Hello,

We build concrete finishing machines and sell them through dealers to flooring contractors. Their crews now spend evenings behind trowels, waiting for slabs to set. We want a battery-driven robot that trowels a fresh floor by itself, steered by satellite or by radio remote from 150 m. We expect to sell 100 a year.

It has to finish about 250 m² an hour over a working width of at least 1.2 m, travel at up to 0.4 m/s in any direction, and leave no tracks. The rotor drive is to be rated 5.5 kW, with at least 110 rpm at the blades. We need 3 hours on a charge, at 48 V to suit our dealers' chargers.

It must stay within 1.75 m each way and 0.7 m high, antennas included. Crews carry it over the last metres, so no single load may exceed 170 kg. It carries two of our antennas, 152 mm across with a 5/8-11 survey thread, at least 600 mm apart.

It works in cement slurry at 5 to 35 °C and gets rinsed every evening. Somebody will step on the guard (500 N down at a corner) and knock an antenna (100 N sideways). One stop button must halt all blades within half a second. Dealers and crews must be able to change worn blades and swap batteries with hand tools.

Our own shop welds, mills, turns, saws, and cuts and folds sheet. Around us are firms for forging, sand and die casting, plastic and rubber moulding, extrusion, printing, gear cutting, stamping, heat treatment, plating and powder coating.

Please let us have a proposal.

Regards,
Product management

---

**Standing on the blades**

Wheels or tracks would mark the slab, so the machine stands on its trowel rotors and travels by tilting them. A tilted rotor presses harder on one side, and the friction there pushes the machine along.

One pair of rotors at the size limit would be two overlapping circles of about 900 mm, sweeping 1.27 m². Four 742 mm circles sweep 1.73 m², and each crossing passes the slab twice. I choose four, as two twin-rotor units that part for carrying. Two link bars with eight M12 bolts join them.

I budget 260 kg, but the pieces add up to an estimated 299 kg, so I size for that: 299 × 9.81 / 4 = 733 N a rotor.

**Blades that cross without meeting**

Rotors side by side without overlap would leave an untrowelled strip. I set a unit's shafts 630 mm apart, so the circles overlap by 112 mm and the working width is 630 + 742 = 1,372 mm. The four-bladed rotors must then stay 45° out of phase.

Synchronising the drives electronically fails when one trips. A telescopic cardan shaft therefore joins the two gearboxes, and the second motor turns or stalls both rotors. Each gear case is turned 12.8° about its shaft (the sine is 70/315), which brings the two worms into one line.

The two units' rows stand 772 mm apart and don't overlap. Travelling sideways leaves a 30 mm strip for the next pass.

**Turning each rotor**

An upright motor would stand where the tilting joint has to be. A worm gear lets the motor lie beside it. Four 1.4 kW motors of 4.5 N m at 3,000 rpm give 5.6 kW. Through 22 to 1 at 82 %, each rotor gets 81 N m at 136 rpm, of which I use 130. With 733 N acting at the blades' mean radius of 235 mm, that covers a friction coefficient of 0.47.

The worm's price is heat: about 250 W a box. An impeller on each worm's tail blows over the finned case, and a fan in the hood's end draws the air out. I estimate the oil at 45 K above the hood's air, still to be tested.

**Tilting**

Each gearbox hangs from a bridge on a universal cross, 335 mm above the slab. A rotor that stands on one blade tip needs 733 N × 0.371 m = 272 N m. A 2.4 kN ball-screw actuator on a 125 mm lever gives 300 N m, over ±3°.

All four rotors tilt for travel along the machine. Sideways travel needs the second axis, but two rotors on a diagonal push without turning the machine. The other two get an adjustable stay, so there are six actuators and not eight.

The worst bridge load is at one bearing lug. At the actuators' 3.2 kN peak the main tilt gives 400 N m / 156 mm = 2.56 kN, the side actuator 3.2 kN and half the rotor's load 0.37 kN, together 6.1 kN. The 70 × 8 mm pad alone, loaded 48 mm out from the beam, would see 392 MPa, past the yield of S355. An 8 mm rib that straddles the beam carries its ends: 42 mm high at the beam's edge, it would see 125 MPa even alone.

The shaft turns under the tilt's bending. At its 30 mm hub seat 300 N m gives 113 MPa, reversed every turn, so it is 42CrMo4 with a ground R2 fillet.

**Pitching the blades**

Floating wants flat blades and finishing wants them raised, up to 15°. A yoke presses a plate down on four 40 mm levers, which twist the hexagonal arms. The yoke multiplies the actuator's 1.5 kN by (65 + 117)/65 = 2.8, so each arm gets 4.2 kN / 4 × 40 mm = 42 N m. A quarter of the rotor's load on a blade's edge, at most 78 mm from the arm, needs 14 N m. The actuator rides on the gearbox, so tilting leaves the pitch alone.

**Frame, guard and hood**

The chassis is welded from S235 tube, mostly 40 mm square, with S355 plates where the tilts pull. Sockets under it take carrying bars, which pass above the guard. The guard is a ring of 25 mm tube, its top 75 mm above the slab. Its long outer rails stand 113 mm beyond the blade tips, and leave that much along a wall to the hand trowel. Between the units the tips run beneath the guards, and a 2 mm steel strip, welded to the rear guard, lies over the gap.

The hoods are 2 mm 5052 sheet, folded and welded. The antennas stand on the rear roof's shoulders, 730 mm apart, and a 3 mm plate inside spreads a knock.

**Making a hundred a year**

At 100 machines, laser cutting, folding, sawing, turning and milling need only jigs. Gear cases, hubs and pressure plates, 400 of each, have shapes that would waste much bar, so they are sand cast with draft and then machined. A die-casting tool for 400 aluminium cases a year would not pay back. The control box and cable combs are printed in PA12.

Bought in are motors, drives, matched worm sets, cardan shafts, actuators, bearings, packs, receivers and switches.

**Power and cables**

One 48 V, 60 Ah pack lies under each hatch and feeds its own unit through a 100 A fuse, so the packs are never in parallel. Motor leads drop from their drives in loops that flex with the tilts. Long runs lie in combs on the bridges. Two cables join the units.

The stop button and the remote's stop contacts act on two relays. One opens both contactors, the other removes every drive's torque.

**Putting it together and keeping it going**

Each gearbox is built on the bench, with shims under its covers to centre the wheel and set the end play. The left one is hung first, then the timing shaft, then the right one, which is phased before its flange is bolted. Guards, rotors, electrics and hoods follow. The rear unit is set down beside the front one, with its strip on the front guard, and the link bars come last. For carrying, the rear unit is lifted away first.

A pack lifts out after its plugs and two wing nuts are undone. A blade comes off with two M8 bolts. Three plugs under the hatches must be parted before the hoods are lifted.

**Check against the brief**

- Size: met. 1,524 × 1,740 mm over the guards, against 1,750, and 621 mm to the antennas' tops, or at most 20 mm more with the blades pitched, against 700.
- Single load: met by estimate, 299 / 2 = 150 kg with the pack in, against 170. To be weighed.
- Working width: met, 1,372 mm against 1,200.
- Rotor drive: met, rated 5.6 kW at the motors' 3,000 rpm against 5.5 kW, and 130 rpm against 110. At 130 rpm the motors give 5.4 kW.
- No tracks: met by layout; the finish is to be tested.
- 250 m² an hour and 0.4 m/s: to be tested. At that speed the width allows almost eight crossings of each spot, so almost sixteen passes by a row of rotors.
- 3 hours: missed when finishing at 130 rpm, which empties the packs in an estimated 1.4 h and then needs a swap. The 5.76 kWh last 3 h only at a mean 1.9 kW; whether floating keeps to that is to be tested. Lasting 3 h at 130 rpm takes more than 60 × 3 / 1.4 = 129 Ah a pack, as heavier packs add friction, and makes a unit over 175 kg with the pack in. On today's base such a pack would stand 205 × 129 / 60 = 441 mm high, too tall for the hatch. Would two swaps do instead?
- 48 V and antenna mounts: met by the packs' voltage and the 5/8-11 studs, at 730 mm spacing against 600. Do your dealers' chargers suit LiFePO4 packs, at no more than 20 A? If not, they need other chargers.
- Radio: the receiver is rated for 200 m; range on site is to be tested.
- Satellite steering: not shown yet. A two-antenna RTK receiver and a gyro are in the model; the steering software and the source of correction data have to be worked out, then tried on a slab.
- Guard, 500 N: to be tested. The ring shares the load among its ten feet, but at a corner only a few can, so one foot alone has to bear it. Folded from 4 mm steel it would yield (500 N × 285 mm on 36 × 4 mm is 1,484 MPa). Even 8 mm would yield beside the bolt's hole (500 N × 297 mm on 27 × 8 mm is 516 MPa). The feet are 10 mm thick, which leaves 238 MPa at the fold and 330 MPa beside the hole, and the fold starts 12 mm from the bolt, clear of its head. An outer strut alone sees 227 MPa, too near the yield of S235, so these struts are S355. A load at the corner also stands 320 mm to the side of the outer foot's bolt and twists that foot, which these sums leave out. That has to be worked out before release, and may call for a foot nearer the corner.
- Antenna, 100 N: the post's M5 screws see under 500 N each; the roof sheet is to be tested.
- Stop in half a second: missed. The rotors have no brake and rely on the slab's friction. A wet slab may give too little, so each unit's right-hand motor needs a spring-applied brake, which halts the left rotor too through the timing shaft. Its torque has to be worked out, and a release that drops together with the contactors' coils. The end tube and the shelf's leg must make way for its added length.
- Slurry, rinsing and heat: to be tested. The hood is open below, and water on live terminals can start a fire. Merely covered units would let it in, so the power blocks, the 100 A fuse holders and the front hood's key isolator are sealed types. The packs, motors and actuators have no sealing grade specified yet, and must get one before they are ordered.
- Blades and packs by hand tools: met, with two M8 bolts a blade and two wing nuts a pack.
- 100 a year: met by the chosen processes; not costed.

Clearances are a further weak spot. At full side tilt the blades sweep 389 mm from the rotors' line. A guard close round them, at 394 mm, would keep a boot only 5 mm away. The long outer rails reach out to 484 mm, which leaves 95 mm, and 1.75 m allows just 5 mm more a side. At the guard's ends 58 mm are left at full tilt. The rails' underside is 50 mm above the slab, and higher when the blades are pitched, so whether a boot can reach a blade there is to be tried before release. Between the units the blades reach 6 mm past the guard, and the rows pass with 30 mm, or 12 mm at full side tilt. Toes and fingers could be caught there, so the strip covers that gap from above.

Between hood and guard the blades still lie open from above: over 459 − 218 = 241 mm at the long outer rails, 122 mm at the inner ones and 137 mm at the ends. A boot that slips off the rail can land on them. Screens of steel mesh must close these openings, bear a step and come off with hand tools for changing blades. The 170 kg limit leaves a unit about 20 kg for them and its brake, but the tilts' 300 N m leave only about 15 kg (300 / 0.371 = 809 N a rotor, 330 kg in all). Anything heavier needs stronger tilt actuators.

The model that follows doesn't have the brakes, the screens or larger packs yet. The brakes and screens hold up its release; the packs await your answer.

design.py (build123d, millimetres) builds the pieces and their assembly, and ends with product, the parts list, where each made piece names the folder of its shop programs. Its other words: bodies: what moves as one, the first standing still; joins: how the copies of a body hold; joints: a tree, each at 0 in the pose drawn; stops: copies that meet at the end of a range; loops: pins that close a linkage; couples: gears, screws, belts and cables; followers: pushed along until they touch; cables: drawn only; order: each copy with the way it comes from, and how far; show: about six seconds of the product at work; digs: goes into the ground; yearly: how many are made in a year; spec: the ratings, loads, sizes and flows of such a product; drives: what moves each axis; tools: tool points with their payload. Part 1 of 5:

FILE: design.py
"""Four-rotor concrete troweling robot: two twin-rotor units, tied together by two link bars."""
from math import acos, asin, atan, atan2, cos, degrees, hypot, pi, radians, sin, tan

from build123d import *


X, Y, Z = Vector(1, 0, 0), Vector(0, 1, 0), Vector(0, 0, 1)
SIDES = (-1, 1)

# Layout. A unit's sizes run from its middle on the slab; a rotor module's from its shaft, with +x toward the hood's end.
UNIT_Y, ROTOR_X = 386, 315
ROTOR_ANGLES = (-10, 55, 35, 10)  # front left, front right, rear left, rear right; a unit's two are timed 45 degrees out of phase
ROTOR_HANDS = (-1, 1, 1, -1)  # +1 turns anticlockwise seen from above
STEERED = (1, 2)  # the rotors that also tilt sideways
TILT, PITCH, HATCH_SWING = 3, 15, 100  # ranges

# Hood
SKIN, SKIN_R = 2, 2
SKIRT_Z, HOOD_X, CREASE_X, WALL_MID, WALL_END = 120, 598, 255, 218, 198
ROOF_Z, ROOF_END_Z, ROOF_X = 513, 458, 596
SLOPE_Z, SLOPE, NOTCH_X, PEAK_X = 438, 27, 315, 333
WALL_TAPER = degrees(atan((WALL_MID - WALL_END) / (HOOD_X - CREASE_X)))
SHOULDER = degrees(atan((ROOF_Z - ROOF_END_Z) / (HOOD_X - CREASE_X)))
RIDGE_Y = -WALL_MID + (ROOF_Z - SLOPE_Z) / tan(radians(SLOPE))
WALL_FLANGE, WALL_FLANGE_Z = 20, 452
HOOD_SCREWS, HOOD_SCREW_Z, HOOD_HOLE = (130, 465), 136, 7.5
OPENING_X, OPENING_BACK, OPENING_FRONT_X, OPENING_FRONT = 202, 165, 170, 65
CAP_W, CAP_TOP, CAP_DEPTH = 420, 472, 32
CAP_SCREW_Y, CAP_SCREW_ZS, CAP_HOLE = 184, (200, 420), 6.5
END_SEAL, END_SEAL_X, END_SEAL_Y, END_SEAL_Z = 10, 570, 196, 461  # foam, at its free size: the hood squeezes it by about 30%
HATCH_LIFT, HATCH_X, HATCH_BACK, HATCH_FRONT_X, HATCH_SLOPE, HATCH_SKIRT = 17, 240, 188, 186, 123, 10
HATCH_Z = ROOF_Z + HATCH_LIFT
HATCH_CREASE = RIDGE_Y - HATCH_LIFT * tan(radians(SLOPE / 2))
HINGE_X, HINGE_Y, HINGE_Z, HINGE_PITCH, HINGE_FOOT_Y, HINGE_LEAF_Y = 160, 200, 534, 22, 205, 155
LOCK_AT, LAMP_AT, STOP_AT, ISOLATOR_AT = 54, (184, 118), (-270, 55), (280, 52)
LIGHT_L, LIGHT_Z, LIGHT_OUT, LIGHT_SCREW_X, LIGHT_LEAD_X, LED_PITCH = 370, 392, 21, 201, 150, 29
RECESS_X, RECESS_ZS, RECESS_LAP = 212, (376, 422), 10  # the light bar stands in a window of its wall, on a panel behind it
VENT_AT, VENT_D, VENT_SLOT, VENT_PITCH, VENT_FAN = (35, 402), 88, 6, 11, (92, 25, 82.5)  # in the right end caps; the fan's square, depth and screw pitch
ANTENNA_X, ANTENNA_Y, POST_D, POST_TOP, POST_SCREW = 365, 105, 32, 556, 10
POST_PLATE, POST_PLATE_T = 90, 3  # spreads a knock on the antenna over the roof
COAX_AT, COAX_D, COAX_H = (13, 33), 10, 22  # TNC feed-throughs behind each post
STUD_D, STUD_PITCH, STUD_L = 15.875, 25.4 / 11, 16  # 5/8-11 UNC survey thread
SOCKET_Y, SOCKET_PLATE = 130, (88, 118, 3, 224)  # width, height, thickness, middle height
SOCKETS = {"signal": (260, 24), "power": (217, 32), "charge": (180, 18)}  # height, hole

# Chassis
TUBE, TUBE_WALL, TUBE_R, FLAT_TUBE = 40, 2, 4, (60, 30)
RAIL_Y, RAIL_L = 175, 1184
RAIL_Z, RAIL_TOP, RAIL_IN, RAIL_OUT = SKIRT_Z + TUBE / 2, SKIRT_Z + TUBE, RAIL_Y - TUBE / 2, RAIL_Y + TUBE / 2
END_TUBE_X = (RAIL_L - TUBE) / 2
CARRY_X, CARRY_L = 495, 416
PAD, PAD_Z, BEAM_WALL = (190, 70, 8), 375, 3
RIB_T, RIB_TOE, RIB_BACK = 8, 8, 12  # the pad's rib: thickness, height at its ends, height over the beam
KNEE_T, KNEE_DROP, KNEE_TIP, NOTCH_PLAY = 3, 60, 32, 0.2  # gussets that lap the posts; play of a plate's notch on its tube
DOUBLER_XS, DOUBLER_FLARE, TAB_JAW = (-50, 102), 50, (34, 8, 3)  # a jaw's reach over the rail, and its height at root and tip
LUG_BAR, LINK_PAD, LINK_BOLT_Y, LINK_WALL = 20, (100, 30, 20), 30, 2
LINK_L, LINK_SLOT, LINK_SLOT_PITCH = 2 * UNIT_Y + LINK_PAD[0], (110, 10), 155
BATTERY, PACK_FEET, PACK_FOOT = (290, 262, 205), (100, 100), (6, 15.7, 7)  # a foot's tip, root and height
TRAY_Z, TRAY_T, TRAY_PLAY, TRAY_LIP, TRAY_FLARE, TRAY_FOOT_Z = 262, 2, 1, 12, 30, 145  # the tray bridges the timing shaft
CLAMP_X, CLAMP_Y = -40, BATTERY[1] / 2 + 7
BATTERY_TOP = TRAY_Z + TRAY_T + BATTERY[2]
SHELF_X, SHELF_Y, SHELF_Z, SHELF_SCREW_XS, SHELF_SCREW_Y = (105, 265), 188, 345, (115, 255), 177
SHELF_TOP = SHELF_Z + SKIN
DRIVE_AT, GROMMETS = (185, 112), ((178, 15), (222, 15))
DRIVE_PLUG_XS, MOTOR_PLUG_XS, FLEX_BEND = (204, 238), (150, 205), 4.5  # power, encoder: each loop hangs aslant, on bends of so many diameters, and flexes with the tilts
DRIVE_SCREWS = [(x, DRIVE_AT[1]) for x in (116, 254)]
BLOCK_SCREWS = [(x, -25) for x in (120, 250)]
BOX_SCREWS = BLOCK_SCREWS + [(x, -153) for x in (120, 250)]
CONTACTOR_SCREWS = [(x, -110) for x in (151, 219)]
BEAM_STATIONS, BEAM_PITCH = (-66, 82), 100
HOOD_PLUG_X, HOOD_PLUG_Y, HOOD_PLUG_SCREWS = -125, -30, (-66, -44)  # the hood's leads are unplugged here, under the hatch
CHARGE_FUSE_Y, CHARGE_FUSE_PITCH = -116, 50
CHARGE_FUSE_SCREWS = [CHARGE_FUSE_Y + s * CHARGE_FUSE_PITCH / 2 for s in SIDES]
GUARD_SLEEVE, LINK_SLEEVE, SLEEVE_PLAY = (14, 2.5), (20, 3.5), 0.1  # diameter, wall: where a bolt clamps through a tube
SLEEVE_SINK = 3  # the sleeves are welded into countersinks this much wider, and dressed flush
COMB_Y, COMB_SCREW, COMB_T, COMB_Z = 174, 17, 8, 438
COMB_SLOTS, COMB_TUNNELS = {14: 152, 11: 172, 5: 186}, {10: 158, 5: 187}  # cable diameter: y; each tunnel is 10 wide

# Guard
GUARD_L, GUARD_CORNER, GUARD_TUBE, GUARD_WALL, GUARD_Z = 1524, 167, 25, 1.5, 62.5
GUARD_IN, GUARD_OUT = 365, 484  # from the rotors' line, toward the other unit and away from it; the blades sweep 371, and 389 at full side tilt
STRUT_TUBE, STRUT_XS, STRUT_YS = 20, (-350, 0, 350), (-100, 100)
GUARD_X, GUARD_Y = (GUARD_L - GUARD_TUBE) / 2, (GUARD_IN + GUARD_OUT - GUARD_TUBE) / 2
GUARD_CUT = GUARD_CORNER - GUARD_TUBE / 2 * (1 - tan(pi / 8))
FOOT_T, FOOT_W, FOOT_LEG, FOOT_FOLD = 10, 36, 28, 12  # the fold starts so far from the bolt, clear of its head
FOOT_REACH = FOOT_FOLD + 2 * FOOT_T  # from the bolt to the leg's outer face, where the strut is welded on
STRUTS = {"Guard strut": (GUARD_IN - GUARD_TUBE - RAIL_Y - FOOT_REACH, 11), "Outer strut": (GUARD_OUT - GUARD_TUBE - RAIL_Y - FOOT_REACH, 6)}  # span, and rise in degrees
GAP_COVER = (1160, 80, 2)  # over the gap between the two guards

# Universal mount
PIVOT_Z, LEVER_ARM, CROSS_T, CROSS_X, CROSS_Y, CROSS_ARM, CROSS_REACH = 335, 125, 25, 68, 28, 22, 140
LUG_T, LUG_R, LID_LUG_SCREW, LID_LUG_FOOT, BRIDGE_LUG_SCREW = 20, 30, 38, 18, 20
LUG_GAP, TRUNNION_SHANK, TRUNNION_COLLAR = 2, (16, 20), (24, 2)
PIVOT_BEARING = (20, 35, 16, 12)  # GE 20, ISO 12240-1: bore, outside, the two rings' widths. Both tilts at rating put 7.9 kN on one; it is rated 31 kN rocking, 78 at rest
LUG_SEAT = TRUNNION_COLLAR[1] + (PIVOT_BEARING[2] + PIVOT_BEARING[3]) / 2 - LUG_GAP
STAY_HEX, STAY_L, STAY_THREAD, ROD_END = 14, 134, (12, 32), (32, 50, 22)  # a rod end of ISO 12240-4 K: head, reach from its eye, depth of its thread
LOW_PIN_Z, EYE_SEAT, EYE_W, EYE_COLLAR, EYE_STUD, TAB_T = 133, 16, 15.6, (22, 3), (10, 20), 8  # an eye pin's hexagon collar, and its thread
BRACKET_T, BRACKET_R, BRACKET_END, EAR_Y, EAR_X, YOKE_PIVOT_X = 6, 10, 73, 63, (-143, -49), -65
YOKE_T, YOKE_R, YOKE_Y, YOKE_H, YOKE_WEB, YOKE_TAIL_X, YOKE_BUSH = 5, 8, 51, 24, (58, 100), 117, (12, 14, 6)
FORK_T, FORK_W, FORK_HEEL, FORK_SCREW, FORK_PIN = 15, 40, 12, (48, 13), 8

# Worm gearbox
MODULE, TEETH, STARTS, HELIX, CENTRES = 2.5, 44, 2, 10.2, 70
WHEEL_PD = MODULE * TEETH / cos(radians(HELIX))
WORM_PD, WORM_HALF = 2 * CENTRES - WHEEL_PD, 28
SKEW = degrees(asin(CENTRES / ROTOR_X))  # each case is turned so far about its shaft that a unit's two worms lie in one line
WORM_Z, WHEEL_FACE, WHEEL_BORE, WHEEL_HUB = 230, 24, 38, (56, -20, 22)
CASE_HALF, CASE_R, CASE_ROOM, CASE_BORE, CASE_SEAT, DRAFT = 40, 71, 62, 126, 9, 2  # the wheel's room is bored right through, with the lid's register
COVER_D, COVER_PCD, CASE_BOSS, LID_FLANGE, LID_TOP, COVER_FLANGE = 166, 146, 10.5, 11, 285, 12
CASE_TOP, CASE_BOTTOM = WORM_Z + CASE_HALF, WORM_Z - CASE_HALF
MOTOR_END, CAP_END, MOTOR_BLOCK, CAP_BLOCK = 84, -70, (34, 39), (-42, 35)  # face; where the block starts, its half width
FLANGE_SCREW, CAP_PCD, GLASS_X, GLASS_Y, OIL_PAD, OIL_PLUG_Z = 29.5, 54, -84, 4, (26, 72), 25  # filler above the sight glass, drain below
MOTOR_X, MOTOR_SQUARE, MOTOR_SPIGOT, MOTOR_PCD, MOTOR_SHAFT = 100, 130, 110, 145, 22  # servo frame 130
OUTPUT_BEARING, LOWER_BEARING = (35, 72, 18.25, 17, 15), (40, 68, 19, 19, 14.5)  # 30207 above the wheel, 32008 below it
WORM_BEARING, TAIL_BEARING = (35, 62, 18, 18, 14), (17, 40, 13.25, 12, 11)  # 32007, 30203
OUTPUT_SEAL, WORM_SEAL = (38, 52), (34, 47)  # each runs on a land that is smaller than the cone which passes over it
WORM_SHOULDER, LOWER_CONE_Z, UPPER_CONE_Z, SEAL_Z = 50, 200, 252, 165
# A pack of shims under the lower cover centres the wheel on the worm, by its contact pattern; a pack under the lid then takes out the end play.
# The worm's end play is set by DIN 988 rings behind the motor flange.
SHIM = 0.5  # a pack is made up to 0.1 to 1 from leaves of 0.05, 0.1, 0.2 and 0.5; it is drawn as one leaf

# Timing shaft and gearbox fans
# A box loses 250 W at rated load. Its impeller blows over 0.16 m2 at about 35 W/m2K, which keeps the polyglycol oil within 45 K of the hood's air;
# that air comes in under the skirt, and the vent fan draws it out at the top.
STUB_X, STUB_D, STUB_L, TAIL_SEAL = -81, 14, 23, (16, 30)  # where the worm's tail leaves its cap
COUPLING_D, COUPLING_PCD, COUPLING_PILOT, COUPLING_T, PILOT_L = 58, 47, 30, 8, 1.5  # DIN 58 cardan flange
IMPELLER_D, IMPELLER_T, IMPELLER_BLADES, IMPELLER_ANGLE, IMPELLER_CLEAR = 96, 1.5, 6, 30, 8
CARDAN_D, CARDAN_FLANGE_T, CARDAN_REACH = 32, 5, 24
COUPLING_X = STUB_X - STUB_L - COUPLING_T
JOINT_X = COUPLING_X - IMPELLER_T - CARDAN_REACH
CARDAN_L = 2 * (ROTOR_X * cos(radians(SKEW)) + JOINT_X)  # from joint to joint; the tilts change it by 12 each way

# Rotor
ARM_Z, ARM_HEX, ARM_JOURNAL, ARM_START, ARM_SHOULDER, ARM_END, ARM_GROOVE = 33, 22, 21, 27, 81, 250, 36
ARM_FILLET = 5  # the rated tilt bends the journal here by 0 to 260 MPa, once a turn
BLADE, BLADE_START, BLADE_CORNER, BLADE_LIP, BLADE_LIP_ANGLE, BLADE_LIP_R = (260, 140, 2), 105, 11, 11, 12, 6
BLADE_MIDDLE, BLADE_LEAD = BLADE_START + BLADE[0] / 2, 8  # the blade lies ahead of its arm, so that its weight keeps the lever against the plate
BAR, BLADE_BOLTS, RIVETS = (210, 15, 20), (170, 218), [BLADE_MIDDLE + k * 93 for k in (-1, 0, 1)]
HUB_BOTTOM, HUB_TOP, HUB_R, HUB_BOSS, HUB_REACH, NECK_D, NECK_TOP, HUB_BORE, HUB_SEAT_Z = 13, 53, 46, 18, 80, 45, 126, 30, 25
# The key bears in the hub's body and collar alone: 245 MPa on its flank with both motors at peak on one snagged rotor. A slip clutch would lose the timing.
HUB_COLLAR, HUB_COLLAR_TOP = 58, 69
BUSH_D, BUSH_L, BUSH_START, NIPPLE_R, NIPPLE_PAD, DRIVE_PIN_R = 25, 31, 44, 60, 21, 37
ARM_RING, RING_LEAD_IN, RING_LEAD_ANGLE = (20.5, 2.5), 1.5, 15  # the O-ring's bore and cord; its lead-in by ISO 3601-2
LEVER_T, LEVER_R, LEVER_OFFSET, FINGER_H = 15, 20, 40, 16
PLATE_Z, PLATE_D, PLATE_T, THRUST_Z, THRUST_BEARING = 66, 210, 5.5, 106, (55, 90, 18)
PLATE_BUSH, WIPER, PLATE_NIPPLE_Z = (50, 36), (53, 5), 97  # diameter and length
COLLAR_D, COLLAR_TOP, GUIDE_PIN = 100, 147, (-43, 0)

# Control box
BOX, BOX_AT, BOX_WALL, BOX_SCREW, BOX_LID = (146, 110, 62), (185, -89), 3, (67, 49), 4
BOARD, BOARD_X, BOARD_HOLES, BOARD_Z, BOARD_GAP = (104, 80, 1.6), 8, (47, 35), 10, 30
BOARD_LINK_X, BOARD_REMOTE_X = 30, -20  # the terminals on the boards' long edges
GLANDS = {"coil": (-18, 17), "stop": (0, 17), "supply": (18, 17), "lamp": (-27, 48), "link": (-9, 48), "light": (9, 48), "bus": (27, 48)}  # y, z

TIGHT_SEAT, TIGHT_JOURNAL, TIGHT_DOWEL = 0.03, 0.025, 0.02  # taper bearing seats P7 and m6; dowel holes
BALL_SEAT, BALL_JOURNAL = 0.02, 0.01  # seats of ball and spherical bearings, N7 and k5
RIVET_NUT_D, RIVET_NUT_SINK = 7, 9
THREAD_PITCH = {3: 0.5, 4: 0.7, 5: 0.8, 6: 1, 8: 1.25, 10: 1.5, 12: 1.75, 16: 2}
DRILL_POINT = 0.5 / tan(radians(59))


# ---------------------------------------------------------------- sketches and features

def outline(points):
    """A face through corners (x, y) or (x, y, radius)."""
    corners, edges = [], []
    for a, b, c in zip([points[-1], *points[:-1]], points, [*points[1:], points[0]]):
        at = Vector(*b[:2])
        if len(b) < 3 or not b[2]:
            corners.append((at,))
            continue
        u, v = (Vector(*a[:2]) - at).normalized(), (Vector(*c[:2]) - at).normalized()
        half = acos(u.dot(v)) / 2
        corners.append((at + u * (b[2] / tan(half)), at + (u + v).normalized() * (b[2] / sin(half) - b[2]), at + v * (b[2] / tan(half))))
    for this, following in zip(corners, [*corners[1:], corners[0]]):
        if len(this) == 3:
            edges.append(Edge.make_three_point_arc(*this))
        if (this[-1] - following[0]).length > 1e-6:
            edges.append(Edge.make_line(this[-1], following[0]))
    face = Face(Wire(edges))
    return face if face.normal_at().Z > 0 else -face


def oblong(x0, x1, y0, y1, r=0):
    return [(x0, y0, r), (x1, y0, r), (x1, y1, r), (x0, y1, r)]


def mirrored(points):
    """A half outline, completed across x = 0."""
    return [*points, *[(-p[0], *p[1:]) for p in reversed(points)]]


def polar(r, angle):
    return r * cos(radians(angle)), r * sin(radians(angle))


def hexagon(flats):
    return [polar(flats / 2 / cos(pi / 6), 60 * k) for k in range(6)]


def square_of(x, y=None):
    return [(i * x, j * (x if y is None else y)) for i in SIDES for j in SIDES]


def along(at, way, x=None):
    """The plane at a point whose z is the given way."""
    return Plane(origin=at, z_dir=way, x_dir=x or (Y if abs(Vector(way).normalized().X) > 0.9 else (X - Vector(way).normalized() * Vector(way).normalized().X)))


def prism(points, height, plane=Plane.XY, holes=(), mode=Mode.ADD):
    """Extrudes an outline, less its round holes (x, y, d), from the plane."""
    rounds = [Wire.make_circle(d / 2, Plane((x, y, 0))) for x, y, d in holes]
    extrude(plane * Face(outline(points).outer_wire(), rounds), height, dir=plane.z_dir, mode=mode)


def spin(profile, plane=Plane.XY, mode=Mode.ADD):
    """Revolves a profile of (diameter, z) about the plane's z."""
    half = Plane.XZ * outline([(p[0] / 2, *p[1:]) for p in profile])
    revolve(plane * half, Axis(plane.origin, plane.z_dir), mode=mode)


def solid(profile):
    """Closes a profile to the axis at both ends."""
    return [(0, profile[0][1]), *profile, (0, profile[-1][1])]


def rod(d, z0, z1, plane=Plane.XY, mode=Mode.ADD):
    spin([(0, z0), (d, z0), (d, z1), (0, z1)], plane, mode)


def flange(plane, a, b, angle, t=SKIN, r=SKIN_R):
    """Bends the sheet along the edge a to b of an anticlockwise panel; gives the next panel's plane, with x from b to a."""
    a, b, up = plane.from_local_coords(a), plane.from_local_coords(b), plane.z_dir
    axis = Axis(a + up * (t + r if angle > 0 else -r), (a - b) if angle > 0 else (b - a))
    revolve(Face(Wire.make_polygon([a, b, b + up * t, a + up * t])), axis, abs(angle))
    turn = lambda v: v.rotate(Axis((0, 0, 0), axis.direction), abs(angle))
    return Plane(origin=axis.position + turn(b - axis.position), x_dir=a - b, z_dir=turn(up))


def on(plane, point, *more):
    """A point in space as a corner or hole of a panel."""
    local = plane.to_local_coords(Vector(point))
    return (local.X, local.Y, *more)


def plain(at, way, d, depth):
    return dict(at=tuple(at), along=tuple(way), d=d, depth=depth)


def reamed(at, way, d, depth):
    return dict(plain(at, way, d, depth), ream=True)


def tapped(at, way, size, depth, pitch=None, through=False):
    pitch = pitch or THREAD_PITCH[size]
    return dict(plain(at, way, round(size - pitch + 0.01, 1), depth + (2 if through else 2.5) * pitch), tap=size, pitch=pitch, tap_depth=depth)


def drill(holes):
    for h in holes:
        d, deep = h["d"], h["depth"]
        mouth = [(h["tap"], -1), (h["tap"], h["tap_depth"]), (d, h["tap_depth"])] if "tap" in h else [(d, -1)]
        spin([(0, -1), *mouth, (d, deep), (0, deep + d * DRILL_POINT)], along(h["at"], h["along"]), Mode.SUBTRACT)


def countersink(holes, d):
    for h in holes:
        spin([(0, 0), (d, 0), (0, d / 2)], along(h["at"], h["along"]), Mode.SUBTRACT)


def sawn(section, length, start=0, end=0):
    """A length of bar or tube along z, with its mitres."""
    return dict(section=section, length=length, start=start, end=end)


def box_section(w, h, wall, r=TUBE_R):
    return dict(type="box", w=w, h=h, wall=wall, r=r)


def stock(section, length, start, end):
    if section["type"] == "tube":
        return spin(oblong(section["d"] - 2 * section["wall"], section["d"], -length / 2, length / 2))
    w, h = section["w"] / 2, section["h"] / 2
    below = Plane.XY.offset(-length / 2 - w)
    prism(oblong(-w, w, -h, h, section.get("r", 0)), length + 2 * w, below)
    if t := section.get("wall"):
        prism(oblong(t - w, w - t, t - h, h - t, section["r"] - t), length + 2 * w, below, mode=Mode.SUBTRACT)
    for side, mitre in zip(SIDES, (start, end)):
        split(bisect_by=along((0, 0, side * length / 2), (side * sin(radians(mitre)), 0, -side * cos(radians(mitre)))), keep=Keep.TOP)


def keyseat(plane, length, width, depth):
    """A round-ended seat along the plane's x, sunk from the plane."""
    prism(oblong(-length / 2, length / 2, -width / 2, width / 2, width / 2), depth + 1, plane.offset(-depth), mode=Mode.SUBTRACT)


# ---------------------------------------------------------------- hood

def wall_y(x):
    return WALL_MID - max(abs(x) - CREASE_X, 0) * tan(radians(WALL_TAPER))


def roof_z(x):
    return ROOF_Z - max(abs(x) - CREASE_X, 0) * tan(radians(SHOULDER))


def slope_z(y):
    return SLOPE_Z + (y + WALL_MID) * tan(radians(SLOPE))


APEX_Y = -WALL_MID + (roof_z(PEAK_X) - SLOPE_Z) / tan(radians(SLOPE))
SLOPE_PLANE = along((0, -WALL_MID, SLOPE_Z), (0, -sin(radians(SLOPE)), cos(radians(SLOPE))))
WALL_PLANE = along((0, SKIN - WALL_MID, 0), -Y)
HATCH_SLOPE_PLANE = along((0, HATCH_CREASE, HATCH_Z), SLOPE_PLANE.z_dir)
CLINCH_HOLE = {4: 5.4, 5: 6.4}


def shoulder_plane(side):
    """The top of the roof under an antenna post."""
    up = Vector(side * sin(radians(SHOULDER)), 0, cos(radians(SHOULDER)))
    return along((side * ANTENNA_X, ANTENNA_Y, roof_z(ANTENNA_X) + SKIN / up.Z), up)


def wall(notched, lit):
    crease = CREASE_X - (SKIN + SKIN_R) * tan(radians(WALL_TAPER / 2))
    end = HOOD_X - (SKIN + SKIN_R) * tan(radians(45 - WALL_TAPER / 2)) * cos(radians(WALL_TAPER))
    top = SLOPE_Z if notched else ROOF_Z
    holes = [(s * HOOD_SCREWS[0], HOOD_SCREW_Z, HOOD_HOLE) for s in SIDES]
    with BuildPart() as part:
        prism(oblong(-crease, crease, SKIRT_Z, top), SKIN, WALL_PLANE, holes)
        if lit:
            prism(oblong(-RECESS_X, RECESS_X, *RECESS_ZS, 2), SKIN, WALL_PLANE, mode=Mode.SUBTRACT)
        for s in SIDES:
            wing = flange(WALL_PLANE, *[(s * crease, z) for z in (SKIRT_Z, top)][::s], -WALL_TAPER)
            at = lambda x, z, *more: on(wing, (s * x, -wall_y(x), z), *more)
            foot, head = (at(CREASE_X, SKIRT_Z)[0], 0), (at(CREASE_X, top)[0], 0)
            notch = [at(PEAK_X, roof_z(PEAK_X)), at(NOTCH_X, slope_z(-wall_y(NOTCH_X)))] if notched else []
            prism([foot, at(end, SKIRT_Z), at(end, roof_z(end)), *notch, head], SKIN, wing, [at(HOOD_SCREWS[1], HOOD_SCREW_Z, HOOD_HOLE)])
            lip = flange(wing, *[at(end, z) for z in (SKIRT_Z, WALL_FLANGE_Z)][::s], WALL_TAPER - 90)
            nuts = [on(lip, (s * HOOD_X, -CAP_SCREW_Y, z), CLINCH_HOLE[5]) for z in CAP_SCREW_ZS]
            prism(oblong(0, WALL_FLANGE_Z - SKIRT_Z, 0, WALL_FLANGE), SKIN, lip, nuts)
    return part.part


def make_lit_front_wall():
    return wall(notched=True, lit=True)


def make_front_wall():
    return wall(notched=True, lit=False)


def make_lit_back_wall():
    return wall(notched=False, lit=True)


def make_back_wall():
    return wall(notched=False, lit=False)


def make_light_panel():
    """The origin lies behind the middle of the light bar."""
    x, (low, high) = RECESS_X + RECESS_LAP, (z - LIGHT_Z for z in RECESS_ZS)
    with BuildPart() as part:
        prism(oblong(-x, x, low - RECESS_LAP, high + RECESS_LAP, 4), SKIN, holes=[(s * LIGHT_SCREW_X, 0, 5.5) for s in SIDES] + [(LIGHT_LEAD_X, 0, 12.3)])
    return part.part


def coax_seats(side):
    """Both antennas feed the satellite receiver, and the left one the radio receiver too."""
    return [shoulder_plane(side).location * Pos(i * COAX_AT[0], COAX_AT[1], 0) for i in SIDES[side > 0:]]


def roof(antennas):
    crease, top = CREASE_X - SKIN_R * tan(radians(SHOULDER / 2)), Plane.XY.offset(ROOF_Z)
    hinge_holes = [(s * HINGE_X + i * HINGE_PITCH / 2, HINGE_FOOT_Y, 4.5) for s in SIDES for i in SIDES]
    with BuildPart() as part:
        prism(mirrored([(OPENING_X, OPENING_BACK, 10), (OPENING_X, RIDGE_Y), (crease, RIDGE_Y), (crease, WALL_MID)]), SKIN, top, hinge_holes)
        for s in SIDES:
            wing = flange(top, *[(s * crease, y) for y in (RIDGE_Y, WALL_MID)][::s], -SHOULDER)
            at = lambda x, y: on(wing, (s * x, y, roof_z(x)))
            post = shoulder_plane(s).origin
            holes = [on(wing, post + Y * i * POST_SCREW, 5.5) for i in SIDES] + [on(wing, seat.position, COAX_D + 0.5) for seat in coax_seats(s)] if antennas else []
            prism([(at(CREASE_X, RIDGE_Y)[0], 0), at(PEAK_X, APEX_Y), at(PEAK_X, -wall_y(PEAK_X)), at(ROOF_X, -wall_y(ROOF_X)), at(ROOF_X, wall_y(ROOF_X)), (at(CREASE_X, WALL_MID)[0], 0)], SKIN, wing, holes)
    return part.part


def make_roof():
    return roof(antennas=False)


def make_antenna_roof():
    return roof(antennas=True)


def slope_panel(switches):
    at = lambda x, y: on(SLOPE_PLANE, (x, y, slope_z(y)))
    half = [at(CREASE_X, -WALL_MID), at(NOTCH_X, -wall_y(NOTCH_X)), at(PEAK_X, APEX_Y), at(CREASE_X, RIDGE_Y), at(OPENING_X, RIDGE_Y), (OPENING_FRONT_X, OPENING_FRONT, 10)]
    with BuildPart() as part:
        prism(mirrored(half), SKIN, holes=[(*STOP_AT, 22.3), (*ISOLATOR_AT, 22.3)] if switches else [])
    return part.part


def make_switch_slope():
    return slope_panel(switches=True)


def make_slope():
    return slope_panel(switches=False)


def facet_corners(side):
    low, high = (SKIN + 0.2 - wall_y(x) for x in (NOTCH_X, PEAK_X))
    return [Vector(side * PEAK_X, high, roof_z(PEAK_X)), Vector(side * PEAK_X, APEX_Y, roof_z(PEAK_X)), Vector(side * NOTCH_X, low, slope_z(low))]


def facet_plane(side):
    peak, apex, foot = facet_corners(side)
    plane = Plane(origin=peak, x_dir=Y, z_dir=(apex - peak).cross(foot - peak))
    return plane.offset(-SKIN) if side > 0 else plane


def make_facet():
    with BuildPart() as part:
        prism([on(facet_plane(1), corner) for corner in facet_corners(1)], SKIN)
    return part.part


VENT_SCREWS = [(VENT_AT[0] + y, VENT_AT[1] + z) for y, z in square_of(VENT_FAN[2] / 2)]


def end_cap(socket_y=None):
    """Stands at the right end of a hood, and is turned round for the left one."""
    face, bend = along((HOOD_X, 0, 0), X), SKIN + SKIN_R
    y, top, notch_y, notch_z = CAP_W / 2 - bend, CAP_TOP - bend, LINK_PAD[0] / 2 + 4, RAIL_Z + LINK_PAD[1] / 2 + 4
    holes = [(s * CAP_SCREW_Y, z, CAP_HOLE) for s in SIDES for z in CAP_SCREW_ZS]
    holes += [(socket_y, z, d + 0.5) for z, d in SOCKETS.values()] if socket_y else [(*p, 4.5) for p in VENT_SCREWS]
    with BuildPart() as part:
        prism(mirrored([(notch_y, notch_z, 3), (notch_y, SKIRT_Z), (y, SKIRT_Z), (y, top)]), SKIN, face, holes)
        for a, b in (((y, SKIRT_Z), (y, top - 1)), ((y - 1, top), (1 - y, top)), ((-y, top - 1), (-y, SKIRT_Z))):
            prism(oblong(0, hypot(a[0] - b[0], a[1] - b[1]), 0, CAP_DEPTH - bend), SKIN, flange(face, a, b, -90))
        for z in () if socket_y else range(-3 * VENT_PITCH, 4 * VENT_PITCH, VENT_PITCH):
            half, r = VENT_D / 2 * cos(asin(2 * z / VENT_D)), VENT_SLOT / 2
            prism(oblong(VENT_AT[0] - half, VENT_AT[0] + half, VENT_AT[1] + z - r, VENT_AT[1] + z + r, r), SKIN, face, mode=Mode.SUBTRACT)
    return part.part


def make_end_cap():
    return end_cap()


def make_front_socket_cap():
    return end_cap(-SOCKET_Y)


def make_rear_socket_cap():
    return end_cap(SOCKET_Y)


END_SEAL_OUTLINE = mirrored([(END_SEAL_Y, END_SEAL_Z, 1), (END_SEAL_Y, SKIRT_Z), (CAP_W / 2 - SKIN, SKIRT_Z), (CAP_W / 2 - SKIN, CAP_TOP - SKIN, SKIN_R)])


def make_end_seal():
    with BuildPart() as part:
        prism(END_SEAL_OUTLINE, END_SEAL)
    return part.part


def make_socket_plate():
    w, h, t, middle = SOCKET_PLATE
    with BuildPart() as part:
        prism(oblong(-w / 2, w / 2, -h / 2, h / 2, 6), t, holes=[(0, z - middle, d + 0.5) for z, d in SOCKETS.values()])
    return part.part


def hatch(lamp):
    top, setback = Plane.XY.offset(HATCH_Z), SKIN_R * tan(radians(SLOPE / 2))
    crease = HATCH_CREASE + setback
    holes = [(s * HINGE_X + i * HINGE_PITCH / 2, HINGE_LEAF_Y, 4.5) for s in SIDES for i in SIDES] + [(*LAMP_AT, 22.3)] * lamp

    def skirt(plane, a, b, cut_a=0, cut_b=0, notch=0):
        a, b = Vector(a), Vector(b)
        way = (b - a).normalized()
        length = (b - a).length - 2
        grip = [(length / 2 + notch, HATCH_SKIRT), (length / 2 + notch, 2, 3), (length / 2 - notch, 2, 3), (length / 2 - notch, HATCH_SKIRT)] if notch else []
        prism([(0, 0), (length, 0), (length - cut_a, HATCH_SKIRT), *grip, (cut_b, HATCH_SKIRT)], SKIN, flange(plane, a + way, b - way, -90))

    with BuildPart() as part:
        prism(oblong(-HATCH_X, HATCH_X, crease, HATCH_BACK), SKIN, top, holes)
        skirt(top, (HATCH_X, crease), (HATCH_X, HATCH_BACK), cut_a=2)
        skirt(top, (HATCH_X, HATCH_BACK), (-HATCH_X, HATCH_BACK))
        skirt(top, (-HATCH_X, HATCH_BACK), (-HATCH_X, crease), cut_b=2)
        nose = flange(top, (-HATCH_X, crease), (HATCH_X, crease), -SLOPE)
        corners = [(0, 0), (2 * HATCH_X, 0), (HATCH_X + HATCH_FRONT_X, HATCH_SLOPE), (HATCH_X - HATCH_FRONT_X, HATCH_SLOPE)]
        prism(corners, SKIN, nose, [(HATCH_X, LOCK_AT - setback, 19.3)])
        way = (Vector(corners[2]) - Vector(corners[1])).normalized() * 2
        skirt(nose, Vector(corners[1]) + way, corners[2], cut_a=3)
        skirt(nose, corners[2], corners[3], notch=11)
        skirt(nose, corners[3], (-way.X, way.Y), cut_b=3)
    return part.part


def make_hatch():
    return hatch(lamp=False)


def make_lamp_hatch():
    return hatch(lamp=True)


def make_light_bracket():
    """The foot lies on the wall, z = 0; the leg's inner face is x = 0."""
    bend, screw = SKIN + SKIN_R, LIGHT_SCREW_X - LIGHT_L / 2
    with BuildPart() as part:
        prism([(bend, -14), (screw + 9, -14, 4), (screw + 9, 14, 4), (bend, 14)], SKIN, holes=[(screw, 0, 5.5)])
        leg = flange(Plane.XY, (bend, 14), (bend, -14), 90)
        prism([(0, 0), (28, 0), (28, LIGHT_OUT + 8, 8), (0, LIGHT_OUT + 8, 8)], SKIN, leg, [(14, LIGHT_OUT - bend, 5.5)])
    return part.part


POST_L = POST_TOP - shoulder_plane(1).origin.Z
POST_PROFILE = [(POST_D, POST_L - 1), (POST_D - 2, POST_L), (12.5, POST_L), (12.5, POST_L + 4), (STUD_D, POST_L + 4), (STUD_D, POST_L + STUD_L - 1.5), (STUD_D - 3, POST_L + STUD_L)]
POST_HOLES = [tapped((0, s * POST_SCREW, 0), shoulder_plane(1).z_dir, 5, 13) for s in SIDES]


def make_antenna_post():
    with BuildPart() as part:
        spin(solid([(POST_D, -5), *POST_PROFILE]))
        split(bisect_by=along((0, 0, 0), shoulder_plane(1).z_dir), keep=Keep.TOP)
        drill(POST_HOLES)
    return part.part


def make_antenna_plate():
    with BuildPart() as part:
        rod(POST_PLATE, 0, POST_PLATE_T)
        for s in SIDES:
            rod(5.5, 0, POST_PLATE_T, Plane((0, s * POST_SCREW, 0)), Mode.SUBTRACT)
            rod(COAX_D + 0.5, 0, POST_PLATE_T, Plane((s * COAX_AT[0], COAX_AT[1], 0)), Mode.SUBTRACT)
    return part.part


# ---------------------------------------------------------------- chassis and guard: sawn pieces lie along z, with y upward in the robot

SQUARE = box_section(TUBE, TUBE, TUBE_WALL)
FLAT = box_section(*FLAT_TUBE, TUBE_WALL)
GUARD = box_section(GUARD_TUBE, GUARD_TUBE, GUARD_WALL, 3)
BEAM_Z = PAD_Z + PAD[2]
BEAM_TOP = BEAM_Z + FLAT_TUBE[1]


def sawn_piece(cut, holes=(), nut_holes=(), sleeve_holes=()):
    with BuildPart() as part:
        stock(**cut)
        drill([*holes, *nut_holes, *sleeve_holes])
        countersink(nut_holes, RIVET_NUT_SINK)
        for hole in sleeve_holes:
            countersink([hole], hole["d"] + SLEEVE_SINK)
    return part.part


def sleeve_seats(sleeve, way, stations):
    """A hole in both walls of a square tube, at each station along it."""
    return [plain(way * (s * TUBE / 2) + Z * z, way * -s, sleeve[0] + SLEEVE_PLAY, 4) for z in stations for s in SIDES]


SIDE_RAIL = sawn(SQUARE, RAIL_L)
SIDE_RAIL_HOLES = sleeve_seats(GUARD_SLEEVE, Y, STRUT_XS)
SIDE_RAIL_NUTS = [plain((SHELF_SCREW_Y - RAIL_Y, TUBE / 2, s * (ROTOR_X + x)), -Y, RIVET_NUT_D, 4) for s in SIDES for x in SHELF_SCREW_XS]


def make_side_rail():
    return sawn_piece(SIDE_RAIL, nut_holes=SIDE_RAIL_NUTS, sleeve_holes=SIDE_RAIL_HOLES)


END_TUBE = sawn(SQUARE, 2 * RAIL_IN)
END_TUBE_HOLES = sleeve_seats(GUARD_SLEEVE, Y, STRUT_YS)


def make_end_tube():
    return sawn_piece(END_TUBE, sleeve_holes=END_TUBE_HOLES)


CARRY_SOCKET = sawn(FLAT, CARRY_L)


def make_carry_socket():
    return sawn_piece(CARRY_SOCKET)


BRIDGE_POST = sawn(SQUARE, BEAM_Z - RAIL_TOP)
BRIDGE_POST_HOLES = [plain((0, TUBE / 2, 0), -Y, 5, 4)]  # vent


def make_bridge_post():
    return sawn_piece(BRIDGE_POST, BRIDGE_POST_HOLES)


BRIDGE_BEAM = sawn(box_section(*FLAT_TUBE, BEAM_WALL, 2 * BEAM_WALL), 2 * RAIL_OUT)
BRIDGE_BEAM_NUTS = [plain((0, FLAT_TUBE[1] / 2, y + s * BEAM_PITCH / 2), -Y, RIVET_NUT_D, 5) for y in BEAM_STATIONS for s in SIDES] + [
    plain((x, FLAT_TUBE[1] / 2, y), -Y, RIVET_NUT_D, 5) for x, y in square_of(COMB_SCREW, COMB_Y)] + [
    plain((FLAT_TUBE[0] / 2, 0, y), -X, RIVET_NUT_D, 5) for y in (*HOOD_PLUG_SCREWS, *CHARGE_FUSE_SCREWS)]


def make_bridge_beam():
    return sawn_piece(BRIDGE_BEAM, nut_holes=BRIDGE_BEAM_NUTS)


BRIDGE_LUG_X = CROSS_X + LUG_GAP + LUG_T / 2


def make_bridge_pad():
    with BuildPart() as part:
        prism(oblong(-PAD[0] / 2, PAD[0] / 2, -PAD[1] / 2, PAD[1] / 2, 6), PAD[2], holes=[(*p, 9) for p in square_of(BRIDGE_LUG_X, BRIDGE_LUG_SCREW)])
    return part.part


BEAM_NOTCH, BEAM_CORNER = (FLAT_TUBE[0] + NOTCH_PLAY) / 2, 2 * BEAM_WALL - 0.5  # half the width of a notch for the beam, and its corners


def make_bridge_rib():
    """Straddles the beam, and closes a ring round it with the pad. Rib, knee and cap have y = 0 on the beam's underside."""
    high, end = FLAT_TUBE[1], PAD[0] / 2 - 5
    with BuildPart() as part:
        prism(mirrored([(BEAM_NOTCH, high, BEAM_CORNER), (BEAM_NOTCH, 0), (end, 0), (end, RIB_TOE, 4), (BEAM_NOTCH + 6, high + RIB_BACK, 20)]), RIB_T)
    return part.part


def make_bridge_knee():
    """Cradles the beam on a post's inner face. With the cap it leads the beam's twist into the post, past the beam's floor."""
    horn, top = BEAM_NOTCH + 6, FLAT_TUBE[1] - 2 * BEAM_WALL
    with BuildPart() as part:
        prism(mirrored([(KNEE_TIP / 2, -KNEE_DROP, 6), (horn, -2, 10), (horn, top, 2), (BEAM_NOTCH, top), (BEAM_NOTCH, 0, BEAM_CORNER)]), KNEE_T)
    return part.part


def make_bridge_cap():
    half, high = FLAT_TUBE[0] / 2 - 1, FLAT_TUBE[1] - 1
    with BuildPart() as part:
        prism(mirrored([(KNEE_TIP / 2, -KNEE_DROP, 6), (half, -2, 10), (half, high, 2 * BEAM_WALL - 1)]), KNEE_T)
    return part.part


def make_rail_doubler():
    """Lies on the rail's inner wall behind the side tab, and runs up the post as its gusset. The origin is on the rail's middle."""
    (x0, x1), edge, top = DOUBLER_XS, TUBE / 2 - 1, TUBE / 2 + KNEE_DROP
    with BuildPart() as part:
        prism([(x0, -edge, 6), (x1, -edge, 6), (x1, edge, 6), (DOUBLER_FLARE, edge, 10), (KNEE_TIP / 2, top, 6), (-KNEE_TIP / 2, top, 6), (x0, edge, 6)], KNEE_T)
    return part.part


SIDE_TAB_HOLES = [plain((0, 0, TAB_T), -Z, 10.2, TAB_T + 1)]


def make_side_tab():
    """Its throat is welded to the doubler, and its jaws across the top and bottom of the rail."""
    face, (reach, root, tip) = LEVER_ARM - RAIL_IN, TAB_JAW
    throat, end, low, high = face + KNEE_T, face - reach, SKIRT_Z - LOW_PIN_Z - NOTCH_PLAY, RAIL_TOP - LOW_PIN_Z
    jaw = lambda edge, s: [(throat, edge, 1), (end, edge), (end, edge + s * tip, 1), (throat + 6, edge + s * root, 20)]
    with BuildPart() as part:
        prism([*jaw(low, -1), (15, -15, 14), (15, 15, 12), *jaw(high, 1)[::-1]], TAB_T)
        drill(SIDE_TAB_HOLES)
    return part.part


LUG_SECTION = dict(type="rect", w=LUG_BAR, h=LUG_BAR)
LONG_LUG = sawn(LUG_SECTION, WALL_MID - SKIN - RAIL_OUT)
SHORT_LUG = sawn(LUG_SECTION, wall_y(HOOD_SCREWS[1]) - SKIN / cos(radians(WALL_TAPER)) - RAIL_OUT, end=WALL_TAPER)
LONG_LUG_HOLES = [tapped((0, 0, LONG_LUG["length"] / 2), -Z, 6, 12)]
SHORT_LUG_HOLES = [tapped((0, 0, SHORT_LUG["length"] / 2), (sin(radians(WALL_TAPER)), 0, -cos(radians(WALL_TAPER))), 6, 11, through=True)]


def make_long_lug():
    return sawn_piece(LONG_LUG, LONG_LUG_HOLES)


def make_short_lug():
    return sawn_piece(SHORT_LUG, SHORT_LUG_HOLES)


LINK_BLOCK = sawn(dict(type="rect", w=LINK_PAD[2], h=LINK_PAD[1]), LINK_PAD[0])
LINK_BLOCK_HOLES = [tapped((LINK_PAD[2] / 2, 0, s * LINK_BOLT_Y), -X, 12, LINK_PAD[2] + 4, through=True) for s in SIDES]


def make_link_block():
    return sawn_piece(LINK_BLOCK, LINK_BLOCK_HOLES)


LINK_BAR = sawn(box_section(TUBE, TUBE, LINK_WALL), LINK_L)
LINK_BAR_HOLES = sleeve_seats(LINK_SLEEVE, X, [u * UNIT_Y + s * LINK_BOLT_Y for u in SIDES for s in SIDES])
LINK_SLOTS = [(TUBE / 2, 0, (k - 1.5) * LINK_SLOT_PITCH) for k in range(4)]  # in the outer wall


def make_link_bar():
    with BuildPart() as part:
        add(sawn_piece(LINK_BAR, sleeve_holes=LINK_BAR_HOLES))
        for at in LINK_SLOTS:
            keyseat(along(at, X, Z), *LINK_SLOT, LINK_WALL + 1)
    return part.part


GUARD_SLEEVE_CUT, LINK_SLEEVE_CUT = (sawn(dict(type="tube", d=d, wall=wall), TUBE) for d, wall in (GUARD_SLEEVE, LINK_SLEEVE))


def make_guard_sleeve():
    return sawn_piece(GUARD_SLEEVE_CUT)


def make_link_sleeve():
    return sawn_piece(LINK_SLEEVE_CUT)


COMB_FOOT = 4


def make_cable_comb():
    """Stands on a beam's end, with z = 0 on the beam. The long leads click into its slots, or are clamped under it."""
    across, high, (y0, y1) = along((-COMB_T / 2, 0, 0), X), COMB_Z - BEAM_TOP, (141, RAIL_OUT - 1)
    with BuildPart() as part:
        prism([(y0, 0), (y1, 0), (y1, high + 6, 2), (y0, high + 6, 2)], COMB_T, across)
        prism(oblong(-COMB_SCREW - 7, COMB_SCREW + 7, COMB_Y - 8, COMB_Y + 8, 4), COMB_FOOT, holes=[(s * COMB_SCREW, COMB_Y, 5.5) for s in SIDES])
        for d, y in COMB_SLOTS.items():
            rod(d, 0, COMB_T, along((-COMB_T / 2, y, high), X), Mode.SUBTRACT)
            prism(oblong(y - 0.42 * d, y + 0.42 * d, high, high + 6), COMB_T, across, mode=Mode.SUBTRACT)
        for d, y in COMB_TUNNELS.items():
            prism([(y - 5, 0), (y + 5, 0), (y + 5, d, d / 2), (y - 5, d, d / 2)], COMB_T, across, mode=Mode.SUBTRACT)
    return part.part


def make_battery_tray():
    """Its legs lap the rails' inner sides. The flared lips steer the pack within TRAY_PLAY, and its pointed feet find their holes from 5 aside."""
    x, y, drop = BATTERY[0] / 2 + TRAY_PLAY - SKIN_R, RAIL_IN - TRAY_T - SKIN_R, TRAY_Z - SKIN_R - TRAY_FOOT_Z
    lip, leg = y - 4, x - 4
    with BuildPart() as part:
        prism(oblong(-x, x, -y, y), TRAY_T, holes=[(CLAMP_X, s * CLAMP_Y, 6.6) for s in SIDES] + [(*p, PACK_FOOT[1] + 0.3) for p in square_of(*PACK_FEET)])
        prism(oblong(-115, 115, -75, 75, 20), TRAY_T, mode=Mode.SUBTRACT)
        for s in SIDES:
            side = flange(Plane.XY, (s * x, -s * lip), (s * x, s * lip), 90, TRAY_T)
            prism(oblong(0, 2 * lip, 0, TRAY_LIP), TRAY_T, side)
            prism([(0, 0), (2 * lip, 0), (2 * lip, 10, 4), (0, 10, 4)], TRAY_T, flange(side, (2 * lip, TRAY_LIP), (0, TRAY_LIP), -TRAY_FLARE, TRAY_T))
            down = flange(Plane.XY, (s * leg, s * y), (-s * leg, s * y), -90, TRAY_T)
            prism(oblong(0, 2 * leg, 0, drop), TRAY_T, down)
            prism(oblong(35, 2 * leg - 35, 25, drop - 25, 20), TRAY_T, down, mode=Mode.SUBTRACT)
    return part.part


def make_battery_clamp():
    half, end = 20, CLAMP_Y + 10
    with BuildPart() as part:
        prism(oblong(-half, half, -end, end), SKIN, holes=[(0, s * CLAMP_Y, 7) for s in SIDES])
        for s in SIDES:
            prism([(0, 0), (2 * end, 0), (2 * end, 12, 5), (0, 12, 5)], SKIN, flange(Plane.XY, (s * half, -s * end), (s * half, s * end), 90))
    return part.part

def make_shelf():
    (x0, x1), top, bend = SHELF_X, Plane.XY.offset(SHELF_Z), SKIN + SKIN_R
    holes = [(*p, CLINCH_HOLE[4]) for p in DRIVE_SCREWS + BOX_SCREWS + CONTACTOR_SCREWS] + [(*p, 36) for p in GROMMETS]
    holes += [(x, s * SHELF_SCREW_Y, 12) for x in SHELF_SCREW_XS for s in SIDES]  # for the driver
    drop, wide, toe = SHELF_Z - SKIN_R - RAIL_TOP - bend, x1 - x0, 19
    with BuildPart() as part:
        prism(oblong(x0, x1, -SHELF_Y, SHELF_Y), SKIN, top, holes)
        for s in SIDES:
            leg = flange(top, *[(x, s * SHELF_Y) for x in (x1, x0)][::s], -90)
            prism(oblong(0, wide, 0, drop), SKIN, leg, [(wide / 2, drop / 2, 100)])
            foot = flange(leg, (wide, drop), (0, drop), -90)
            screws = [on(foot, (x, s * SHELF_SCREW_Y, RAIL_TOP), 5.5) for x in SHELF_SCREW_XS]
            prism([(0, 0), (wide, 0), (wide, toe, 4), (wide - 20, toe, 4), (wide - 20, 8, 3), (20, 8, 3), (20, toe, 4), (0, toe, 4)], SKIN, foot, screws)
    return part.part


PLUG_BRACKET_Z = BEAM_Z + FLAT_TUBE[1] / 2


def make_plug_bracket():
    """The foot lies on the inner side of a bridge beam, z = 0; x runs along the beam."""
    root, end, half, eye, reach = HOOD_PLUG_Y - SKIN_R, HOOD_PLUG_SCREWS[0] - 9, 14, 25, -HOOD_PLUG_X - FLAT_TUBE[0] / 2 - SKIN - SKIN_R
    with BuildPart() as part:
        prism([(end, -half, 4), (root, -half), (root, half), (end, half, 4)], SKIN, holes=[(x, 0, 5.5) for x in HOOD_PLUG_SCREWS])
        leg = flange(Plane.XY, (root, -half), (root, half), 90)
        side = [(half, 0), (half, reach - 28, 3), (eye, reach - 17, 8), (eye, reach + eye, 20)]
        prism([(half + x, *rest) for x, *rest in mirrored(side)], SKIN, leg, [(half, reach, SOCKETS["power"][1] + 0.5)])
    return part.part


GUARD_SIDE = sawn(GUARD, 2 * (GUARD_X - GUARD_CUT), -22.5, 22.5)
GUARD_END = sawn(GUARD, 2 * (GUARD_Y - GUARD_CUT), -22.5, 22.5)
GUARD_CORNER_RAIL = sawn(GUARD, GUARD_CUT / cos(pi / 4), -22.5, 22.5)
GUARD_VENT = [plain((0, -GUARD_TUBE / 2, 0), Y, 4, 4)]
GUARD_STRUT, OUTER_STRUT = (sawn(box_section(STRUT_TUBE, STRUT_TUBE, GUARD_WALL, 3), span / cos(radians(rise)), rise, rise) for span, rise in STRUTS.values())
STRUT_VENT = [plain((STRUT_TUBE / 2, 0, 0), -X, 4, 4)]


def make_guard_side():
    return sawn_piece(GUARD_SIDE)


def make_guard_end():
    return sawn_piece(GUARD_END, GUARD_VENT)


def make_guard_corner():
    return sawn_piece(GUARD_CORNER_RAIL)


def make_guard_strut():
    return sawn_piece(GUARD_STRUT, STRUT_VENT)


def make_outer_strut():
    return sawn_piece(OUTER_STRUT, STRUT_VENT)


def make_gap_cover():
    """Welded to the rear guard's inner rail. It lies on the front guard's rail too, over the blades that pass between."""
    length, width, t = GAP_COVER
    with BuildPart() as part:
        prism(oblong(-length / 2, length / 2, -width / 2, width / 2, 8), t)
    return part.part


def make_guard_foot():
    """Hangs under a chassis tube from the bolt at the origin; +x is outward."""
    under, edge, w = Plane.XY.offset(-FOOT_T), FOOT_FOLD, FOOT_W / 2
    with BuildPart() as part:
        prism([(-15, -w, 4), (edge, -w), (edge, w), (-15, w, 4)], FOOT_T, under, [(0, 0, 9)])
        leg = flange(under, (edge, -w), (edge, w), -90, FOOT_T, FOOT_T)
        prism([(0, 0), (FOOT_W, 0), (FOOT_W, FOOT_LEG, 4), (0, FOOT_LEG, 4)], FOOT_T, leg)
    return part.part


# ---------------------------------------------------------------- universal mount

TRUNNIONS = [(way * reach, way) for way, reach in ((X, CROSS_X), (-X, CROSS_X), (Y, CROSS_Y), (-Y, CROSS_Y))]
CROSS_HOLES = [reamed(at, -way, TRUNNION_SHANK[0], TRUNNION_SHANK[1] + 1.5) for at, way in TRUNNIONS] + [
    tapped((CROSS_X, -LEVER_ARM, 0), -X, 10, CROSS_ARM + 3, through=True), tapped((-LEVER_ARM, -EAR_Y, 0), Y, 10, CROSS_ARM + 3, through=True)]


def make_cross():
    inner, web, stub = CROSS_X - CROSS_ARM, 16, 16
    shape = [(CROSS_X, -CROSS_REACH, 3), (CROSS_X, web, 2), (stub, web, 5), (stub, CROSS_Y, 2), (-stub, CROSS_Y, 2), (-stub, web, 5), (-CROSS_X, web, 2),
             (-CROSS_X, CROSS_ARM - EAR_Y, 6), (-CROSS_REACH, CROSS_ARM - EAR_Y, 3), (-CROSS_REACH, -EAR_Y, 3), (-inner, -EAR_Y, 12), (-inner, -web, 8),
             (-stub, -web, 5), (-stub, -CROSS_Y, 2), (stub, -CROSS_Y, 2), (stub, -web, 5), (inner, -web, 8), (inner, -CROSS_REACH, 3)]
    with BuildPart() as part:
        prism(shape, CROSS_T, Plane.XY.offset(-CROSS_T / 2))
        drill(CROSS_HOLES)
    return part.part


def trunnion_ends():
    """The shank that is pressed into the cross, and the bearing's journal, each from its free end."""
    (shank, depth), (collar, c), (bore, _, wide, _) = TRUNNION_SHANK, TRUNNION_COLLAR, PIVOT_BEARING
    return [(shank - 1, -depth), (shank + TIGHT_JOURNAL, 1 - depth), (shank + TIGHT_JOURNAL, 0), (collar, 0)], [(bore - 1, c + wide + 1), (bore + BALL_JOURNAL, c + wide), (bore + BALL_JOURNAL, c), (collar, c)]


def make_trunnion():
    shank, journal = trunnion_ends()
    with BuildPart() as part:
        spin(solid([*shank, *journal[::-1]]))
    return part.part


PIVOT_SEAT = PIVOT_BEARING[1] - BALL_SEAT
LUG_BORE = [(PIVOT_SEAT + 1, 0), (PIVOT_SEAT, 0.5), (PIVOT_SEAT, LUG_SEAT), (30, LUG_SEAT), (30, LUG_T)]
LID_LUG_BASE, BRIDGE_LUG_BASE = LID_TOP - PIVOT_Z, PIVOT_Z - PAD_Z
LID_LUG_OUTLINE = mirrored([(LID_LUG_SCREW + 9, LID_LUG_BASE), (LID_LUG_SCREW + 9, LID_LUG_BASE + LID_LUG_FOOT), (LUG_R - 3, LID_LUG_BASE + LID_LUG_FOOT, 4.5), (LUG_R - 3, LUG_R - 3, LUG_R - 3)])
BRIDGE_LUG_OUTLINE = mirrored([(LUG_R, BRIDGE_LUG_BASE), (LUG_R, LUG_R - 3, LUG_R - 3)])
LID_LUG_HOLES = [plain((s * LID_LUG_SCREW, LID_LUG_BASE, LUG_T / 2), Y, 9, LID_LUG_FOOT + 1) for s in SIDES]
BRIDGE_LUG_HOLES = [tapped((s * BRIDGE_LUG_SCREW, BRIDGE_LUG_BASE, LUG_T / 2), Y, 8, 19) for s in SIDES]


def bearing_lug(shape, holes):
    with BuildPart() as part:
        prism(shape, LUG_T)
        spin(solid(LUG_BORE), mode=Mode.SUBTRACT)
        drill(holes)
    return part.part


def make_lid_lug():
    return bearing_lug(LID_LUG_OUTLINE, LID_LUG_HOLES)


def make_bridge_lug():
    return bearing_lug(BRIDGE_LUG_OUTLINE, BRIDGE_LUG_HOLES)


CLIP_T, CLIP_BORE, PIN_D = 1.1, 9, 11.95  # DIN 6799 size 9
EYE_OUT, EYE_GROOVE = EYE_COLLAR[1] + EYE_SEAT / 2, EYE_COLLAR[1] + EYE_SEAT
STUD_RELIEF = (7.7, 3)
EYE_PIN_STUD = [(EYE_STUD[0] - 2.4, -EYE_STUD[1]), (EYE_STUD[0], 1.2 - EYE_STUD[1]), (EYE_STUD[0], -STUD_RELIEF[1]), (STUD_RELIEF[0], -STUD_RELIEF[1]), (STUD_RELIEF[0], 0)]


def clip_end(seat):
    """A pin's end, from its tip back to the groove of the E-clip that stands at seat."""
    tip, far = seat + 4.4, seat + CLIP_T + 0.05
    return [(PIN_D - 1.5, tip), (PIN_D, tip - 1), (PIN_D, far), (CLIP_BORE, far), (CLIP_BORE, seat), (PIN_D, seat)]


def make_eye_pin():
    """Carries a tilt actuator's eye. The collar is drawn tight against z = 0 and takes the moment, so that the thread only pulls."""
    with BuildPart() as part:
        spin(solid([*EYE_PIN_STUD, (PIN_D, 0), *clip_end(EYE_GROOVE)[::-1]]))
        prism(hexagon(EYE_COLLAR[0]), EYE_COLLAR[1])
    return part.part


STROKE_L = PIVOT_Z - LOW_PIN_Z
STAY_RELIEF, STAY_TIP = (9.4, 4), STAY_L / 2
STAY_RUN_OUT = STAY_TIP - STAY_THREAD[1]
STAY_SHOULDER = STAY_RUN_OUT - STAY_RELIEF[1]
STAY_END = [(STAY_THREAD[0] - 2.6, STAY_TIP), (STAY_THREAD[0], STAY_TIP - 1.3), (STAY_THREAD[0], STAY_RUN_OUT), (STAY_RELIEF[0], STAY_RUN_OUT), (STAY_RELIEF[0], STAY_SHOULDER)]


def make_stay():
    """A turnbuckle, threaded right-hand above and left-hand below. One flat of its hexagon tilts the rotor by 0.27 degrees."""
    with BuildPart() as part:
        spin(solid(STAY_END + [(d, -z) for d, z in STAY_END[::-1]]))
        prism(hexagon(STAY_HEX), 2 * STAY_SHOULDER, Plane.XY.offset(-STAY_SHOULDER))
    return part.part


# ---------------------------------------------------------------- gearbox

COVER_SCREWS = [polar(COVER_PCD / 2, 30 + 60 * k) for k in range(6)]
BRACKET_SCREWS, SIDE_SCREWS = [COVER_SCREWS[k] for k in (0, 2, 3, 5)], COVER_SCREWS[1::3]
CASE_SCREWS = [polar(COVER_PCD / 2, 30 + 60 * k - SKEW) for k in range(6)]
FLANGE_SCREWS = [(CENTRES + y, z) for y, z in square_of(FLANGE_SCREW)]
CAP_PATTERN = [polar(CAP_PCD / 2, 60 + 120 * k) for k in range(3)]
CAP_SCREWS = [(CENTRES + y, z) for y, z in CAP_PATTERN]
